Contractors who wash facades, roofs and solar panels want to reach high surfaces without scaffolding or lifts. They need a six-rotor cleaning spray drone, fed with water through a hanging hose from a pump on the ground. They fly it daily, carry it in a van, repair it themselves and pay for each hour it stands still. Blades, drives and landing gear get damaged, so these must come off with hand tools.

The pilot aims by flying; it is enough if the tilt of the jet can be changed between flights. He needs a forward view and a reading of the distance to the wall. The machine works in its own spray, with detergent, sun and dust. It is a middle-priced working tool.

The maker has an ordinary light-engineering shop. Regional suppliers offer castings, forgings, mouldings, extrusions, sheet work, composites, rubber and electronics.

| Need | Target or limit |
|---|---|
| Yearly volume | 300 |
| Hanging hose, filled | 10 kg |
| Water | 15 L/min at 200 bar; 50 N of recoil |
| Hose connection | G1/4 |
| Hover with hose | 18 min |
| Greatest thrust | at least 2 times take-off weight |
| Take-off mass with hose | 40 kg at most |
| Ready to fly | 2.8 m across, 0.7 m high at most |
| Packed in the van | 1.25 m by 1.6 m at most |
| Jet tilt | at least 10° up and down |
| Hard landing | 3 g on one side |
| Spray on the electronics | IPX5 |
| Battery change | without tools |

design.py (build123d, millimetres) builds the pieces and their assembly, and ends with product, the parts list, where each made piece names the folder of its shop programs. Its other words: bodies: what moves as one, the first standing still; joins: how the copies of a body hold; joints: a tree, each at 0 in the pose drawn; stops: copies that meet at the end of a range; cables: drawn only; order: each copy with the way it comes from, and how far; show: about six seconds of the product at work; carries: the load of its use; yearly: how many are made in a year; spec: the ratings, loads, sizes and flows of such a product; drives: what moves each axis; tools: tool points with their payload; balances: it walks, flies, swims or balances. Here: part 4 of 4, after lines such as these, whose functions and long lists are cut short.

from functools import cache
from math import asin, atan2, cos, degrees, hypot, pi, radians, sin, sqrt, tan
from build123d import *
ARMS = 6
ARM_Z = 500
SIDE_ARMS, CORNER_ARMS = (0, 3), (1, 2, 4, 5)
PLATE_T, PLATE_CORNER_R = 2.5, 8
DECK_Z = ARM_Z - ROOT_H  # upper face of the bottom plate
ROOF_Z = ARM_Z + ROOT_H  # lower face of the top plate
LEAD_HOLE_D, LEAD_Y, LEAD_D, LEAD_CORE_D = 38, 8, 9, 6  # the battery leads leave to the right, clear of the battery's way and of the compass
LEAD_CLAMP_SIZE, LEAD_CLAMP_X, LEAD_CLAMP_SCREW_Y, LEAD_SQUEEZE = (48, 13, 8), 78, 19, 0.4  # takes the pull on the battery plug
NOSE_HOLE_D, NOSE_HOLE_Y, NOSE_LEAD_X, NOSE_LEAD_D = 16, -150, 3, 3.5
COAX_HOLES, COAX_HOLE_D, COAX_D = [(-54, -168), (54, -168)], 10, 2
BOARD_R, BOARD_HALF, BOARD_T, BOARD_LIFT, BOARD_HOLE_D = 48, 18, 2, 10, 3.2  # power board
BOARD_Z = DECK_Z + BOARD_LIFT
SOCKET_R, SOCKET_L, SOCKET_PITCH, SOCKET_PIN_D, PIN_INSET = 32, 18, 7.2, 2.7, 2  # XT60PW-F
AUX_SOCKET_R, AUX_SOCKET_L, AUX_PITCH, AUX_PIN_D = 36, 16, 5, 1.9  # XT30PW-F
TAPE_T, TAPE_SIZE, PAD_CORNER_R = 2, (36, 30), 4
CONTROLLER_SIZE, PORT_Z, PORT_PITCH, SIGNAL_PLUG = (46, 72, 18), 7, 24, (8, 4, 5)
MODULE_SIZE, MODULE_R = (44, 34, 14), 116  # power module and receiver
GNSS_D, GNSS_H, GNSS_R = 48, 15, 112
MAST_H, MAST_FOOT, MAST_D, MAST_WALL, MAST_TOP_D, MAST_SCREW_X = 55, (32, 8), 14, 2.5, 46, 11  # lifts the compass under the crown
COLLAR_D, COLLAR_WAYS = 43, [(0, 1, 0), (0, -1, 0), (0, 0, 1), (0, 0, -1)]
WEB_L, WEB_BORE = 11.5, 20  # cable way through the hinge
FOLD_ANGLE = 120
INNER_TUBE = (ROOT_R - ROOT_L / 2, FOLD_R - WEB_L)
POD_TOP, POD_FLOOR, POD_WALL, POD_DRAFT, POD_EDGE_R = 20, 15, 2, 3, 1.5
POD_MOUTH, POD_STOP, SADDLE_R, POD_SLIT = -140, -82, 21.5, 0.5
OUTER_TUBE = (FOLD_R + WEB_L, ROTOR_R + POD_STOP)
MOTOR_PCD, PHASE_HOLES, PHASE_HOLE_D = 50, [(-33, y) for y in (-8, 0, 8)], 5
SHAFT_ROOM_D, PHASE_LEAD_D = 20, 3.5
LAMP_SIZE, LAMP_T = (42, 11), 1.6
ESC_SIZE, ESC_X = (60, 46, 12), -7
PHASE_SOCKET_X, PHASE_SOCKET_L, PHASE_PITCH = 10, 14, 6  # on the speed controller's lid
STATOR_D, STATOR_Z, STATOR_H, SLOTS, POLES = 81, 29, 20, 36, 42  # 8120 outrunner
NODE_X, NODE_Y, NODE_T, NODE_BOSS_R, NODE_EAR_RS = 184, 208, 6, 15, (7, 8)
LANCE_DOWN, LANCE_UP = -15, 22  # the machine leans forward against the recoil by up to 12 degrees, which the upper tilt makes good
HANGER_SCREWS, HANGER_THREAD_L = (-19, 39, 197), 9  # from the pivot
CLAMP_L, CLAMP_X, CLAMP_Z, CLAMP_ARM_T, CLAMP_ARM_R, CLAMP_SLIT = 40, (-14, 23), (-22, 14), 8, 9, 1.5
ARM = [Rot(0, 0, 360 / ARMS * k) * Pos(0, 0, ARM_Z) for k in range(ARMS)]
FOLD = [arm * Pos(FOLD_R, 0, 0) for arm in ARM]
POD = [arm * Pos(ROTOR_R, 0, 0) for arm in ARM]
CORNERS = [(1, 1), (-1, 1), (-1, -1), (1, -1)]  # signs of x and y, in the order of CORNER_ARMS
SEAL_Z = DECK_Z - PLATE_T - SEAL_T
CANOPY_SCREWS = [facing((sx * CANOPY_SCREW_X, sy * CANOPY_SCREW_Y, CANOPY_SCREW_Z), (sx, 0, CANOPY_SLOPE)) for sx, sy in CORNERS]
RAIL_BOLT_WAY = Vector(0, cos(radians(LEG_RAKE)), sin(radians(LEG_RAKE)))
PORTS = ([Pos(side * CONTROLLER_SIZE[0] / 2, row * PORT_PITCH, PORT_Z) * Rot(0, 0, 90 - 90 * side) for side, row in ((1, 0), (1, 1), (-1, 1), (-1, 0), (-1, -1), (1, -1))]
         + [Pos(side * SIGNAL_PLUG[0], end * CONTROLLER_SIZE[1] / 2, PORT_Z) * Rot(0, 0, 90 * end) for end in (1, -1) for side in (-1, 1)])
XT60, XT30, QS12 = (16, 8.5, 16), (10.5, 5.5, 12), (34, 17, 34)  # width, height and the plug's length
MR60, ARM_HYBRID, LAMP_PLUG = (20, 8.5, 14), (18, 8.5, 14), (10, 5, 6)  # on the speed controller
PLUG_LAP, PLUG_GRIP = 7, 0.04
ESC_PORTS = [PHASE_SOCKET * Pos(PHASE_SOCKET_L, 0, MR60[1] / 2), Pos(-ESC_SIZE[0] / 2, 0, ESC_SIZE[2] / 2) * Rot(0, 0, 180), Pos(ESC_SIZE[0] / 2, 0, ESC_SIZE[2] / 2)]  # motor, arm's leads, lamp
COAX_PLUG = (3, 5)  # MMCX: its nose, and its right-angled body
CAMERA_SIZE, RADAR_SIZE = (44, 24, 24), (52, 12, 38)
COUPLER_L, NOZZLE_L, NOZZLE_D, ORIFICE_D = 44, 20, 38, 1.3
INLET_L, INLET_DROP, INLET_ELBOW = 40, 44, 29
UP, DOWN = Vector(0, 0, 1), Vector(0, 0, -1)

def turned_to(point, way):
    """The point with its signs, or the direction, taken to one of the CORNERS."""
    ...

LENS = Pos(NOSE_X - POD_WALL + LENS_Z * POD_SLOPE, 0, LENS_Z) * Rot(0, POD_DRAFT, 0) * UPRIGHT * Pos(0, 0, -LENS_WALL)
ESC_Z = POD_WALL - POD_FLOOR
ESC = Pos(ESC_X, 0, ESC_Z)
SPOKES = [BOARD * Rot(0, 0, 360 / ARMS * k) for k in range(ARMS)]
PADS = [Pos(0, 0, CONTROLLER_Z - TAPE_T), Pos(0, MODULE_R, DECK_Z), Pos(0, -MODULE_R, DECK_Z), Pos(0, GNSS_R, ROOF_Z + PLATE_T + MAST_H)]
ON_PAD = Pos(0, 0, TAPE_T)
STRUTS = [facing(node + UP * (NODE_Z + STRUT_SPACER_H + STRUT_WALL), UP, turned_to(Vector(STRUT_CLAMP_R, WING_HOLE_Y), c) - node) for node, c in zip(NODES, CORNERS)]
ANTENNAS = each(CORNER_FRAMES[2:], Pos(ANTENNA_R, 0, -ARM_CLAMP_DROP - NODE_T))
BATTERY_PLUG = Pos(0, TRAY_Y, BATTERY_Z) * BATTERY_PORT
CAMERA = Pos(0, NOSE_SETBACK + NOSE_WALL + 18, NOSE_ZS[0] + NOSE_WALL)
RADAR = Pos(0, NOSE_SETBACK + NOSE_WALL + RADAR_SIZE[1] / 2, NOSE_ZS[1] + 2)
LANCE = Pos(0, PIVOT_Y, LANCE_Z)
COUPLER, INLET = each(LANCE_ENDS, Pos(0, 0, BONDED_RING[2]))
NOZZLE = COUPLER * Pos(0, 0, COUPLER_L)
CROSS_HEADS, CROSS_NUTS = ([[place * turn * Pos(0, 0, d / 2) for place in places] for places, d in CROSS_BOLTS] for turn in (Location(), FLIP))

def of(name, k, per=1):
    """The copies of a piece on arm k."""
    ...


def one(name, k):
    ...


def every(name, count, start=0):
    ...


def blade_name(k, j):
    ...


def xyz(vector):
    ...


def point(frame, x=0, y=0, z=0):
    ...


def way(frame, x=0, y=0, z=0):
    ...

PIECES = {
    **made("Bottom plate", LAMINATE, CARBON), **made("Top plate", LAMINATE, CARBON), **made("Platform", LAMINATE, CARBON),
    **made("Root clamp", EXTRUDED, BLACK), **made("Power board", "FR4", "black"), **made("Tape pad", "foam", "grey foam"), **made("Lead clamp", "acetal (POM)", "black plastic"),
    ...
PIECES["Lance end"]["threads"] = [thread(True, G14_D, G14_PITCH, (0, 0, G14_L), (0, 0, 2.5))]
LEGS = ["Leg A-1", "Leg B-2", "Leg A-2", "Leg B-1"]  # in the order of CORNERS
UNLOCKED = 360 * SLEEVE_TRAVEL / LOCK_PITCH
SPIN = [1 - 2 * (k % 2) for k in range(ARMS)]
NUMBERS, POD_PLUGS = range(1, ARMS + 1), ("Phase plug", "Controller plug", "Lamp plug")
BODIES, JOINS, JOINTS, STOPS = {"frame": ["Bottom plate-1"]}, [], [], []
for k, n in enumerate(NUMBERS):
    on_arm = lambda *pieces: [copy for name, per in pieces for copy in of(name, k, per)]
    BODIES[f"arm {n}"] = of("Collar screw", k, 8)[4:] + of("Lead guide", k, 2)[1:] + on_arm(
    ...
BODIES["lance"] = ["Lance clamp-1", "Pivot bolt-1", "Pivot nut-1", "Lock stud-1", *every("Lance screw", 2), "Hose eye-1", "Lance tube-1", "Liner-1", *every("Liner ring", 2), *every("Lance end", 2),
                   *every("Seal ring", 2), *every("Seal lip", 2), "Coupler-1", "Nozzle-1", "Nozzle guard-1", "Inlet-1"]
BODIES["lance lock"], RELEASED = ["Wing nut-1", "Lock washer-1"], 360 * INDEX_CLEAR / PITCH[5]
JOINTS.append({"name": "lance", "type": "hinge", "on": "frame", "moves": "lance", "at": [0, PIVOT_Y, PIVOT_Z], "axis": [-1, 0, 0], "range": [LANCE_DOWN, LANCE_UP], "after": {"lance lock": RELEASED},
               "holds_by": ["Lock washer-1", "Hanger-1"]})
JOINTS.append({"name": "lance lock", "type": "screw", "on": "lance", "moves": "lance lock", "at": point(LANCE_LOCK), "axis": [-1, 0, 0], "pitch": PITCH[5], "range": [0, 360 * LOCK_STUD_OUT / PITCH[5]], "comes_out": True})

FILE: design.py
STOPS += [{"joint": "lance", "at": angle, "between": ["Lock stud-1", "Hanger-1"]} for angle in (LANCE_DOWN, LANCE_UP)]

for c, k in enumerate(CORNER_ARMS):
    rail = one("Tray rail", CORNERS[c][0] < 0)
    JOINS += [[one("Arm clamp", c), one("Inner tube", k), "clamp"], [one("Root boot", c), one("Inner tube", k), "press"], [one("Foot sleeve", c), LEGS[c], "press"],
              [one("Rail tee", c), rail, "glue"], [one("Tray clamp", c), rail, "clamp"]]
for c, k in enumerate(SIDE_ARMS):
    JOINS += [[one("Strut clamp", c), one("Inner tube", k), "clamp"], [one("Side grommet", c), one("Inner tube", k), "press"]]
TAPED = [("Flight controller-1", "Platform-1"), ("Power module-1", "Bottom plate-1"), ("Receiver-1", "Bottom plate-1"), ("Satellite receiver-1", "Compass mast-1")]
JOINS += [[one("Tape pad", j), copy, "glue"] for j, pair in enumerate(TAPED) for copy in pair]  # foam tape, sticky on both faces
JOINS += [[copy, "Tray-1", "glue"] for copy in every("Battery pad", 2)] + [[copy, "Liner-1", "press"] for copy in every("Liner ring", 2)]
JOINS += [[strap, "Battery-1", "tie"] for strap in every("Battery strap", 2)]  # drawn tight through a buckle and closed by hook and loop
JOINS += [[copy, "Flight controller-1", "press"] for copy in every("Signal plug", len(PORTS))]  # each plug latches
PLUGGED = [*zip(every("Arm plug", ARMS), every("Arm socket", ARMS)), ("Module plug-1", "Module socket-1"), ("Battery plug-1", "Battery-1"), *zip(every("Antenna plug", 2), every("Antenna", 2)),
           *[(one(name, k), one("Speed controller", k)) for k in range(ARMS) for name in POD_PLUGS]]
JOINS += [[*pair, "press"] for pair in PLUGGED]  # held by their sprung contacts and pulled by hand
JOINS += [[copy, "Nose housing-1", "glue"] for copy in ("Nose bezel-1", "Nose window-1", "Camera-1", "Radar-1")]
JOINS += [[end, tube, how] for end in every("Lance end", 2) for tube, how in (("Liner-1", "weld"), ("Lance tube-1", "glue"))]
JOINS += [["Module socket-1", "Power board-1", "solder"], ["Lance clamp-1", "Lance tube-1", "clamp"], ["Canopy seal-1", "Bottom plate-1", "glue"]]

# ---------------------------------------------------------------- Electrics
# 51.8 V: battery (30 Ah, 150 A, 300 A for seconds, own fuse and protection), QS12 anti-spark plug, two 16 mm2 leads, power board; 80 A in hover with the hose.
#   Motors 1 to 6: 80 A fuse, XT60 socket, two 12 AWG leads through tube and fold to a plug on the 80 A speed controller in the pod, three phase leads from its MR60 plug to the stator; 60 A peak.
#   The phase leads lie in a bow, so that the pod opens by 40 mm before they are unplugged.
#   The leads of each arm run in a braided sleeve, which isn't drawn
#   The speed controllers sense the rotor by its phase currents: there are no encoders and no brakes.
# 12 V, 0.1 A from each speed controller: its lamp board, which is potted in its lens, by a plug and two leads.
# 5 V, 3 A from the power module (XT30 socket): flight controller, and through it the satellite receiver and the radar.
# 12 V, 3 A from the power module: receiver, and through it the camera with its lamp.
# Signals: a three-core throttle lead from the flight controller to each speed controller; CAN to the radar; serial to both receivers; video from camera to receiver; a coaxial lead to each antenna.
# Stop: the transmitter's motor cut, through receiver and flight controller; pulling the battery plug cuts all drives. Water is shut off on the ground.
RED_WIRE, BLACK_WIRE = "red rubber", "black rubber"
AHEAD, BACK, RISING, FALLING = (1, 0, 0), (-1, 0, 0), (0, 0, 1), (0, 0, -1)
TO_TAIL, TO_NOSE = (0, 1, 0), (0, -1, 0)
WORLD = Location()


def cable(d, finish, *stations):
    """stations: body, frame, point and direction in that frame."""
    return {"d": d, "finish": finish, "through": [[body, point(frame, *where), way(frame, *Vector(*heading).normalized())] for body, frame, where, heading in stations]}


def hub_cable(d, finish, *stations):
    return cable(d, finish, *[("frame", WORLD, where, heading) for where, heading in stations])


WAVE_STEP, WAVE_SWING = 40, 10  # 55 mm of slack in each lead, of which the fold takes 36


def along_arm(k, y, z):
    """From the mouth of the inner tube to the speed controller's plug, with waves of slack on both sides of the fold."""
    arm = f"arm {k + 1}"
    waves = lambda body, start, crests: [(body, ARM[k], (start + j * WAVE_STEP, y + (0 < j <= crests) * (-1) ** j * WAVE_SWING, z), AHEAD) for j in range(crests + 2)]
    return [*waves("frame", INNER_TUBE[0] + 35, 7), ("frame", FOLD[k], (-WEB_L - 4, y, z), AHEAD), (arm, FOLD[k], (WEB_L + 4, y, z), AHEAD), *waves(arm, OUTER_TUBE[0] + 45, 4),
            (arm, POD[k], (POD_STOP, y, z), AHEAD), (arm, POD[k], (ESC_X - ESC_SIZE[0] / 2 - ARM_HYBRID[2], 1.5 * y, ESC_Z + ESC_SIZE[2] / 2), AHEAD)]


CONTROLLER = PADS[0] * ON_PAD
PORT_MOUTH = (3, 0, 0)
MODULE_Z, MODULE_FACES = DECK_Z + TAPE_T + MODULE_SIZE[2] / 2, (MODULE_R - MODULE_SIZE[1] / 2, MODULE_R + MODULE_SIZE[1] / 2)
CABLES = []
for k, n in enumerate(NUMBERS):
    for y, colour in ((SOCKET_PITCH / 2, RED_WIRE), (-SOCKET_PITCH / 2, BLACK_WIRE)):
        CABLES.append(cable(4.4, colour, ("frame", SPOKES[k], (SOCKET_R + SOCKET_L + XT60[2], y, XT60[1] / 2), AHEAD), *along_arm(k, y, -3)))
        CABLES.append(cable(1.4, colour, (f"arm {n}", POD[k] * ESC * ESC_PORTS[2], (LAMP_PLUG[2], y / 2, 0), AHEAD), (f"arm {n}", POD[k] * LENS, (y, 0, -LAMP_T), RISING)))
    CABLES.append(cable(2.5, "white rubber", ("frame", CONTROLLER * PORTS[k], PORT_MOUTH, AHEAD), ("frame", ARM[k], (INNER_TUBE[0], 0, 8), (1, 0, -0.25)), *along_arm(k, 0, 3)))
    for row, (x, y) in zip((-1, 0, 1), PHASE_HOLES):
        z, across = ESC_Z + ESC_SIZE[2] + MR60[1] / 2, row * PHASE_PITCH
        bow = [((x, y, STATOR_Z - 2.5), FALLING), ((x, y, POD_TOP - POD_WALL - 1), FALLING), ((x + 6, y + 8, z + 2), (3, 4, -1)), ((-9, 27 + across, z), AHEAD),
               ((PHASE_SOCKET_X + across, PHASE_SOCKET_L + MR60[2] - ESC_SIZE[1] / 2, z), TO_NOSE)]
        CABLES.append(cable(PHASE_LEAD_D, BLACK_WIRE, *[(f"arm {n}", POD[k], *station) for station in bow]))

PLUG_TAIL, LEAD_BEND_R, CLAMPED_Z = (BATTERY_PLUG * Pos(QS12[2], 0, 0)).position, 29, DECK_Z - PLATE_T - LEAD_D / 2
for side, colour in ((-1, RED_WIRE), (1, BLACK_WIRE)):
    y, loop_r, clamp_half = side * LEAD_Y, (BOARD_Z - LEAD_BEND_R - PLUG_TAIL.Z) / 2, LEAD_CLAMP_SIZE[2] / 2
    CABLES.append(hub_cable(LEAD_D, colour, ((PLUG_TAIL.X, y, PLUG_TAIL.Z), AHEAD), ((PLUG_TAIL.X + loop_r, y, PLUG_TAIL.Z + loop_r), RISING), ((PLUG_TAIL.X, y, BOARD_Z - LEAD_BEND_R), BACK),
                            ((LEAD_CLAMP_X + clamp_half, y, CLAMPED_Z), BACK), ((LEAD_CLAMP_X - clamp_half, y, CLAMPED_Z), BACK), ((LEAD_BEND_R, y, DECK_Z + 2 - LEAD_BEND_R), BACK),
                            ((0, y, DECK_Z + 2), RISING), ((0, y, BOARD_Z), RISING)))
    x = -side * AUX_PITCH / 2
    CABLES.append(hub_cable(2.5, colour, ((x, AUX_SOCKET_R + AUX_SOCKET_L + XT30[2], BOARD_Z + BOARD_T + XT30[1] / 2), TO_TAIL), ((x, MODULE_FACES[0], MODULE_Z), TO_TAIL)))
    x = LEAD_HOLE_D / 2 - 2 + side
    CABLES.append(hub_cable(1.6, colour, ((x, MODULE_FACES[0], DECK_Z + 5), TO_NOSE), ((x, -MODULE_FACES[0], DECK_Z + 5), TO_NOSE)))
    antenna, (x, y) = ANTENNAS[side > 0], COAX_HOLES[side > 0]
    CABLES.append(cable(COAX_D, BLACK_WIRE, ("frame", WORLD, (side * 16, -MODULE_FACES[1], MODULE_Z), TO_NOSE), ("frame", WORLD, (x - side * 6, y + 5, MODULE_Z + 4), (side, -0.8, 0)),
                        ("frame", WORLD, (x, y, DECK_Z + 3), FALLING), ("frame", WORLD, (x, y, SEAL_Z), FALLING), ("frame", antenna, (-36, -side * 36, -16), AHEAD),
                        ("frame", antenna, (0, -side * 26, 0), (0, side, 1)), ("frame", antenna, (0, -side * COAX_PLUG[1] / 2, NODE_T + COAX_PLUG[1] / 2), (0, side, 0))))

from_port = lambda j: ("frame", CONTROLLER * PORTS[ARMS + j], PORT_MOUTH, AHEAD)
in_hub = lambda where, heading: ("frame", WORLD, where, heading)
CABLES += [
    cable(3, BLACK_WIRE, from_port(0), in_hub((-SIGNAL_PLUG[0] - 2, MODULE_FACES[0], MODULE_Z + 3), TO_TAIL)),
    cable(3, BLACK_WIRE, from_port(1), in_hub((SIGNAL_PLUG[0], 52, ROOF_Z + 2), RISING), in_hub((0, GNSS_R - GNSS_D / 2, ROOF_Z + MAST_H + 10), TO_TAIL)),
    cable(3, BLACK_WIRE, from_port(2), in_hub((-SIGNAL_PLUG[0], -MODULE_FACES[0], MODULE_Z + 3), TO_NOSE)),
    cable(NOSE_LEAD_D, BLACK_WIRE, from_port(3), in_hub((NOSE_LEAD_X, -MODULE_FACES[1], ARM_Z + 4), (0, -1, -0.2)), in_hub((NOSE_LEAD_X, NOSE_HOLE_Y, MODULE_Z - 3), FALLING),
          in_hub((NOSE_LEAD_X, NOSE_HOLE_Y, 460), FALLING), ("frame", RADAR, (NOSE_LEAD_X, RADAR_SIZE[1] / 2, RADAR_SIZE[2] / 2), TO_NOSE)),
    cable(NOSE_LEAD_D, BLACK_WIRE, in_hub((-NOSE_LEAD_X, -MODULE_FACES[1], MODULE_Z + 5), TO_NOSE), in_hub((-NOSE_LEAD_X, NOSE_HOLE_Y, DECK_Z + 2), FALLING), in_hub((-NOSE_LEAD_X, NOSE_HOLE_Y, 450), FALLING),
          ("frame", CAMERA, (-NOSE_LEAD_X, 6, CAMERA_SIZE[2]), FALLING)),
]


# ---------------------------------------------------------------- Order of assembly
# Each arm's leads are drawn through tubes and fold before they get their plugs, and the battery leads are laid before their clamp; neither is a step
# The pinch screws of the gear's clamps come tight last, when the bolted gear has drawn each clamp to its place
def put(what, side=None, travel=0):
    step = {"put": [what] if isinstance(what, str) else list(what)}
    return {**step, "from": xyz(Vector(*side).normalized()), "travel": travel} if side is not None else step


def group(name, *steps):
    return {"group": name, "steps": list(steps)}


def pod_steps(k):
    """The motor and the pod's halves of one arm, each built aside, plugged together and closed round the tube."""
    n, bearing = k + 1, lambda j: [of("Bearing outer ring", k, 2)[j], of("Bearing inner ring", k, 2)[j]]
    return [
        group(f"bell {n}", put(one("Motor bell", k)), put(one("Magnet ring", k), DOWN, 30), put(one("Motor shaft", k), UP, 40), put(one("Bearing spring", k), DOWN, 32)),
        group(f"motor {n}", put(one("Motor base", k)), put(bearing(0), DOWN, 12), put(bearing(1), UP, 10), put(one("Stator", k), UP, 26), put(f"@bell {n}", UP, 35),
              put(one("End washer", k), DOWN, 6), put(one("Shaft screw", k), DOWN, 14)),
        group(f"pod top {n}", put(one("Pod top", k)), put(f"@motor {n}", UP, 10), put(of("Motor screw", k, 4), DOWN, 28), put(of("Lead bush", k, 3), DOWN, 26)),
        group(f"lamp {n}", put(one("Lamp lens", k)), put(one("Lamp board", k), way(POD[k] * LENS, z=-1), 5)),
        group(f"pod bottom {n}", put(one("Pod bottom", k)), put(f"@lamp {n}", UP, 16), put(one("Speed controller", k), UP, 18),
              *[put(one(name, k), way(POD[k] * ESC * port, x=1), PLUG_LAP + 1) for name, port in zip(POD_PLUGS, ESC_PORTS)]),
        put(f"@pod top {n}", UP, 30), put(one("Pod locating screw", k), UP, 10), put(f"@pod bottom {n}", DOWN, 30), put(of("Pod clamp screw", k, 4), UP, 18), put(of("Pod screw", k, 2), DOWN, 30),
    ]


def propeller_steps(k):
    """The propeller is built aside, and goes on by four screws."""
    washers = of("Blade washer", k, 4)
    return [
        group(f"propeller {k + 1}", put(one("Prop hub", k)), put(of("Blade bush", k, 2), UP, 14), put(washers[:2], UP, 18), put(blade_name(k, 0), UP, 25), put(blade_name(k, 1), UP, 25), put(washers[2:], UP, 6),
              put(of("Wave washer", k, 2), UP, 6), put(one("Prop strap", k), UP, 10), put(of("Strap screw", k, 2), UP, 14), put(of("Blade bolt", k, 2), UP, 30)),
        put(f"@propeller {k + 1}", UP, 20), put(of("Hub screw", k, 4), UP, 40),
    ]


def arm_steps(k):
    """One arm without its pod: hinge, tubes, sleeve, clip, and what slides on from the root; its root clamp is screwed shut at once."""
    n, out, inward = k + 1, way(ARM[k], x=1), way(ARM[k], x=-1)
    right, guides, bushes = way(ARM[k], y=-1), of("Lead guide", k, 2), of("Hinge bush", k, 2)
    collar = [put(copy, way(ARM[k], *side), 8) for copy, side in zip(of("Collar screw", k, 8), 2 * COLLAR_WAYS)]
    if k in CORNER_ARMS:
        c = CORNER_ARMS.index(k)
        clamp, pinch, seal = one("Arm clamp", c), one("Pinch screw", c), one("Root boot", c)
    else:
        c = SIDE_ARMS.index(k)
        clamp, pinch, seal = one("Strut clamp", c), one("Pinch screw", len(CORNERS) + c), one("Side grommet", c)
    return [
        group(f"outer arm {n}", put(one("Tongue", k)), put(bushes[0], UP, 25), put(bushes[1], DOWN, 25), put(guides[1], out, 80), put(one("Outer tube", k), out, 65), *collar[4:]),
        group(f"arm {n}", put(one("Fork", k)), put(one("Drag ring", k), out, 35), put(guides[0], inward, 80), put(one("Inner tube", k), inward, 65), *collar[:4],
              put(f"@outer arm {n}", out, 20), put(one("Hinge pin", k), UP, 36), put(one("Lock sleeve", k), out, 320),
              put(one("Arm clip", k), out, 220), put(one("Clip screw", k), right, 16), put(clamp, inward, 220), put(pinch, UP, 16), put(seal, inward, 150)),
        put(f"@arm {n}", UP, 40), put(of("Root clamp", k, 2)[1], UP, 30), put(of("Shut screw", k, 2), UP, 35), put(one("Arm plug", k), out, 9),
    ]


def gear_steps():
    """Two side frames and the ladder between them, with the tray and the lance's hanger."""
    steps = []
    for side, corners in enumerate(((0, 3), (1, 2))):
        frame = [put(one("Skid", side))]
        for c in corners:
            sx, sy = CORNERS[c]
            steps.append(group(f"leg {c + 1}", put(LEGS[c]), {"put": [one("Foot sleeve", c)], "along": LEGS[c]}, put(one("Leg socket", c), UP, 42),
                               put(one("Socket bolt", c), (sx, 0, 0), 40), put(one("Gear nut", c), (-sx, 0, 0), 10)))
            frame += [put(f"@leg {c + 1}", (0, sy, 0), 50), put(one("Skid bolt", c), (sx, 0, 0), 34), put(one("Gear nut", 4 + c), (-sx, 0, 0), 10)]
        steps.append(group(f"side frame {side + 1}", *frame))
    for end, corners in enumerate(((0, 1), (2, 3))):
        rail = [put(one("Cross rail", end))]
        for c in corners:
            sx, sy = CORNERS[c]
            across = turned_to(RAIL_BOLT_WAY, CORNERS[c])
            rail += [put(one("Rail end", c), (sx, 0, 0), 30), put(one("Rail bolt", c), across, 40), put(one("Gear nut", 8 + c), -across, 12),
                     put(one("Rail tee", c), (0, -sy, 0), 10), put(of("Tee bolt", c, 2), (0, sy, 0), 30)]
        steps.append(group(f"cross rail {end + 1}", *rail))
    for side, corners in enumerate(((0, 3), (1, 2))):
        steps.append(group(f"tray rail {side + 1}", put(one("Tray rail", side)), *[put(one("Tray clamp", c), (0, CORNERS[c][1], 0), 150) for c in corners],
                           put([one("Pinch screw", ARMS + c) for c in corners], (CORNERS[corners[0]][0], 0, 0), 16)))
    steps.append(group("tray", put("Tray-1"), put("Hanger-1", DOWN, 10), put(every("Hanger screw", len(HANGER_SCREWS)), UP, 14)))
    steps.append(group("gear", put("@cross rail 1"), put("@tray rail 1", TO_NOSE, 25), put("@tray rail 2", TO_NOSE, 25), put("@cross rail 2", TO_NOSE, 25),
                       put("@tray", UP, 90), put(every("Tray screw", 4), UP, 16), put(every("Battery pad", 2), UP, 16),
                       put("@side frame 1", AHEAD, 30), put("@side frame 2", BACK, 30),
                       *[step for c, place in enumerate(CROSS_HEADS[3]) for step in (put(one("Saddle bolt", c), way(place, z=1), 45), put(one("Gear nut", 12 + c), way(place, z=-1), 12))], put(every("Side rail", 2), UP, 10)))
    return steps


OUTWARD = [way(place, z=1) for place in CANOPY_SCREWS]
ORDER = [
    put("Bottom plate-1"), put("Canopy seal-1", DOWN, 10), put(["Lead grommet-1", "Nose grommet-1", *every("Coax grommet", 2)], UP, 8),
    put(every("Board spacer", 4), UP, 5), put(every("Deck screw", 4), DOWN, 10), put(every("Canopy bracket", 4), UP, 5), put(every("Deck screw", 8, 8), DOWN, 10),
    group("power board", put("Power board-1"), put([*every("Arm socket", ARMS), *every("Arm fuse", ARMS), "Module socket-1"], UP, 5)), put("@power board", UP, 10), put(every("Platform spacer", 4), UP, 10),
    put("Lead clamp-1", DOWN, 12), put(every("Lead clamp screw", 2), UP, 16), put(every("Tape pad", 2, 1), UP, 5), put(["Power module-1", "Receiver-1"], UP, 5),
    group("nose", put("Nose housing-1"), {"put": ["Camera-1"], "path": [[0, 12, 0], [0, 0, 100]]}, put("Radar-1", UP, 60), put("Nose bezel-1", TO_NOSE, 20), put("Nose window-1", TO_NOSE, 20)),
    put("@nose", DOWN, 10), put(every("Nose screw", 2), UP, 16),
    put(every("Root clamp", 2 * ARMS)[0::2], UP, 10), put(every("Seat screw", 2 * ARMS), DOWN, 10),
    *[step for k in range(ARMS) for step in arm_steps(k)], put("Module plug-1", TO_TAIL, 9),
    put("Platform-1", UP, 10), put(every("Deck screw", 4, 4), UP, 10), put("Tape pad-1", UP, 5),
    group("controller", put("Flight controller-1"), *[put(one("Signal plug", j), way(port, x=1), 8) for j, port in enumerate(PORTS)]), put("@controller", UP, 10),
    group("roof", put("Top plate-1"), put("Compass mast-1", UP, 5), put(every("Mast screw", 2), DOWN, 12)),
    put("@roof", UP, 10), put(every("Root bolt", 4 * ARMS), UP, 65), put(every("Root nut", 4 * ARMS), DOWN, 12), put(every("Locating screw", ARMS), UP, 14),
    put("Tape pad-4", UP, 5), put("Satellite receiver-1", UP, 5),
    *[group(f"node {j + 3}", put(one("Node plate", j + 2)), put(one("Antenna", j), DOWN, 10), put(one("Antenna plug", j), UP, 6)) for j in range(2)],
    put(every("Node plate", 2), DOWN, 10), put("@node 3", DOWN, 10), put("@node 4", DOWN, 10), put(every("Node screw", 8), DOWN, 16),
    *gear_steps(), put("@gear", DOWN, 200),
    put(every("Strut spacer", 4), UP, 10), *[{"put": [one("Strut", c)], "path": [[0, 0, 2.6], way(strut, x=-16, z=1.5), [0, 0, 40]]} for c, strut in enumerate(STRUTS)],
    put(every("Strut screw", 4), UP, 14), put(every("Leg bolt", 4), UP, 45),
    *[step for k in range(ARMS) for step in pod_steps(k)],
    group("lance", put("Liner-1"), put("Liner ring-1", TO_NOSE, 310), put("Liner ring-2", TO_TAIL, 310), put("Lance end-1", TO_NOSE, 15), put("Lance end-2", TO_TAIL, 15), put("Lance tube-1", TO_TAIL, 930), put("Lance clamp-1", TO_TAIL, 260),
          put(every("Lance screw", 2), DOWN, 40), put("Hose eye-1", DOWN, 14), put("Lock stud-1", AHEAD, 35), put(["Seal ring-1", "Seal lip-1"], TO_NOSE, 15), put(["Seal ring-2", "Seal lip-2"], TO_TAIL, 15),
          put(["Coupler-1", "Nozzle-1", "Nozzle guard-1"], TO_NOSE, 20), put("Inlet-1", TO_TAIL, 20)),
    {"put": ["@lance"], "path": [[25, 0, 0], [0, 0, -100]]}, put("Pivot bolt-1", AHEAD, 30), put("Pivot nut-1", BACK, 12), put("Lock washer-1", BACK, 18), put("Wing nut-1", BACK, 15),
    put("Canopy-1", UP, 150),
    *[step for c, side in enumerate(OUTWARD) for step in (group(f"bush {c + 1}", put(one("Canopy bush", c)), put(one("Seal washer", c), -Vector(side), 6)), put(f"@bush {c + 1}", side, 8), put(one("Canopy screw", c), side, 12))],
    {"put": ["Battery-1"], "path": [[0, 0, 6.5], [0, 320, 0]]}, {"put": every("Battery strap", 2), "in_place": "tied"}, put("Battery plug-1", AHEAD, 10),
    *[step for k in range(ARMS) for step in propeller_steps(k)],
]

# ---------------------------------------------------------------- Ratings and show
PAYLOAD_KG, RECOIL_N, THRUST_N, WATER_BAR = 10, 50, 147, 200
spun = lambda turns: {f"rotor {n}": 360 * turns * SPIN[k] for k, n in enumerate(NUMBERS)}

product = {
    "name": "Six-rotor washing drone", "yearly": 300, "pieces": PIECES, "bodies": BODIES, "joins": JOINS, "joints": JOINTS, "stops": STOPS, "cables": CABLES, "order": ORDER, "balances": True,
    "drives": [{"joint": f"rotor {n}", "by": [one("Stator", k), one("Magnet ring", k)], "rated": 2.5, "peak": 5.7, "speed": 26400, "brake": False} for k, n in enumerate(NUMBERS)],  # 26 A and 60 A; 4,400 rpm under the propeller take 48 A and 47.4 V
    "tools": [{"on": "Hose eye-1", "at": point(LANCE, z=CLAMP_Z[0] - 23), "payload_kg": PAYLOAD_KG}],
    "carries": [{"on": ["Hose eye-1"], "newtons": 10 * PAYLOAD_KG}],
    "show": [
        {"move": {"lance lock": RELEASED}, "seconds": 0.3}, {"move": {"lance": LANCE_DOWN}, "seconds": 0.4}, {"move": {"lance": LANCE_UP}, "seconds": 0.7}, {"move": {"lance": 0}, "seconds": 0.4},
        {"move": {"lance lock": 0}, "seconds": 0.3}, {"light": True, "seconds": 0.2},
        {"move": spun(1), "seconds": 0.6}, {"move": spun(10), "seconds": 2, "steady": True}, {"move": spun(12), "seconds": 0.7},
        {"move": {name: angle for n in NUMBERS for name, angle in ((f"lock {n}", UNLOCKED), (f"blade {n}a", 90), (f"blade {n}b", -90))}, "seconds": 0.8},
        {"move": {f"fold {n}": FOLD_ANGLE for n in NUMBERS}, "seconds": 1.2},
    ],
    "spec": {
        "grams": 24300,
        "size": [None, None, 600], "volts": 51.8, "watts": 4100, "run_hours": 0.3,
        "mates": [["Inlet-1", "G1/4"]],
        "flows": [{"of": "water", "bar": WATER_BAR, "in": point(INLET, 0, 2 - INLET_DROP, INLET_ELBOW), "out": point(NOZZLE, z=NOZZLE_L - 2), "bore": ORIFICE_D - 0.1}],
        "loads": [{"on": "Nozzle-1", "newtons": RECOIL_N, "way": [0, 1, 0]}, {"in": "Liner-1", "bar": WATER_BAR}, {"on": "Prop hub-1", "newtons": THRUST_N, "way": [0, 0, 1]}],
    },
}
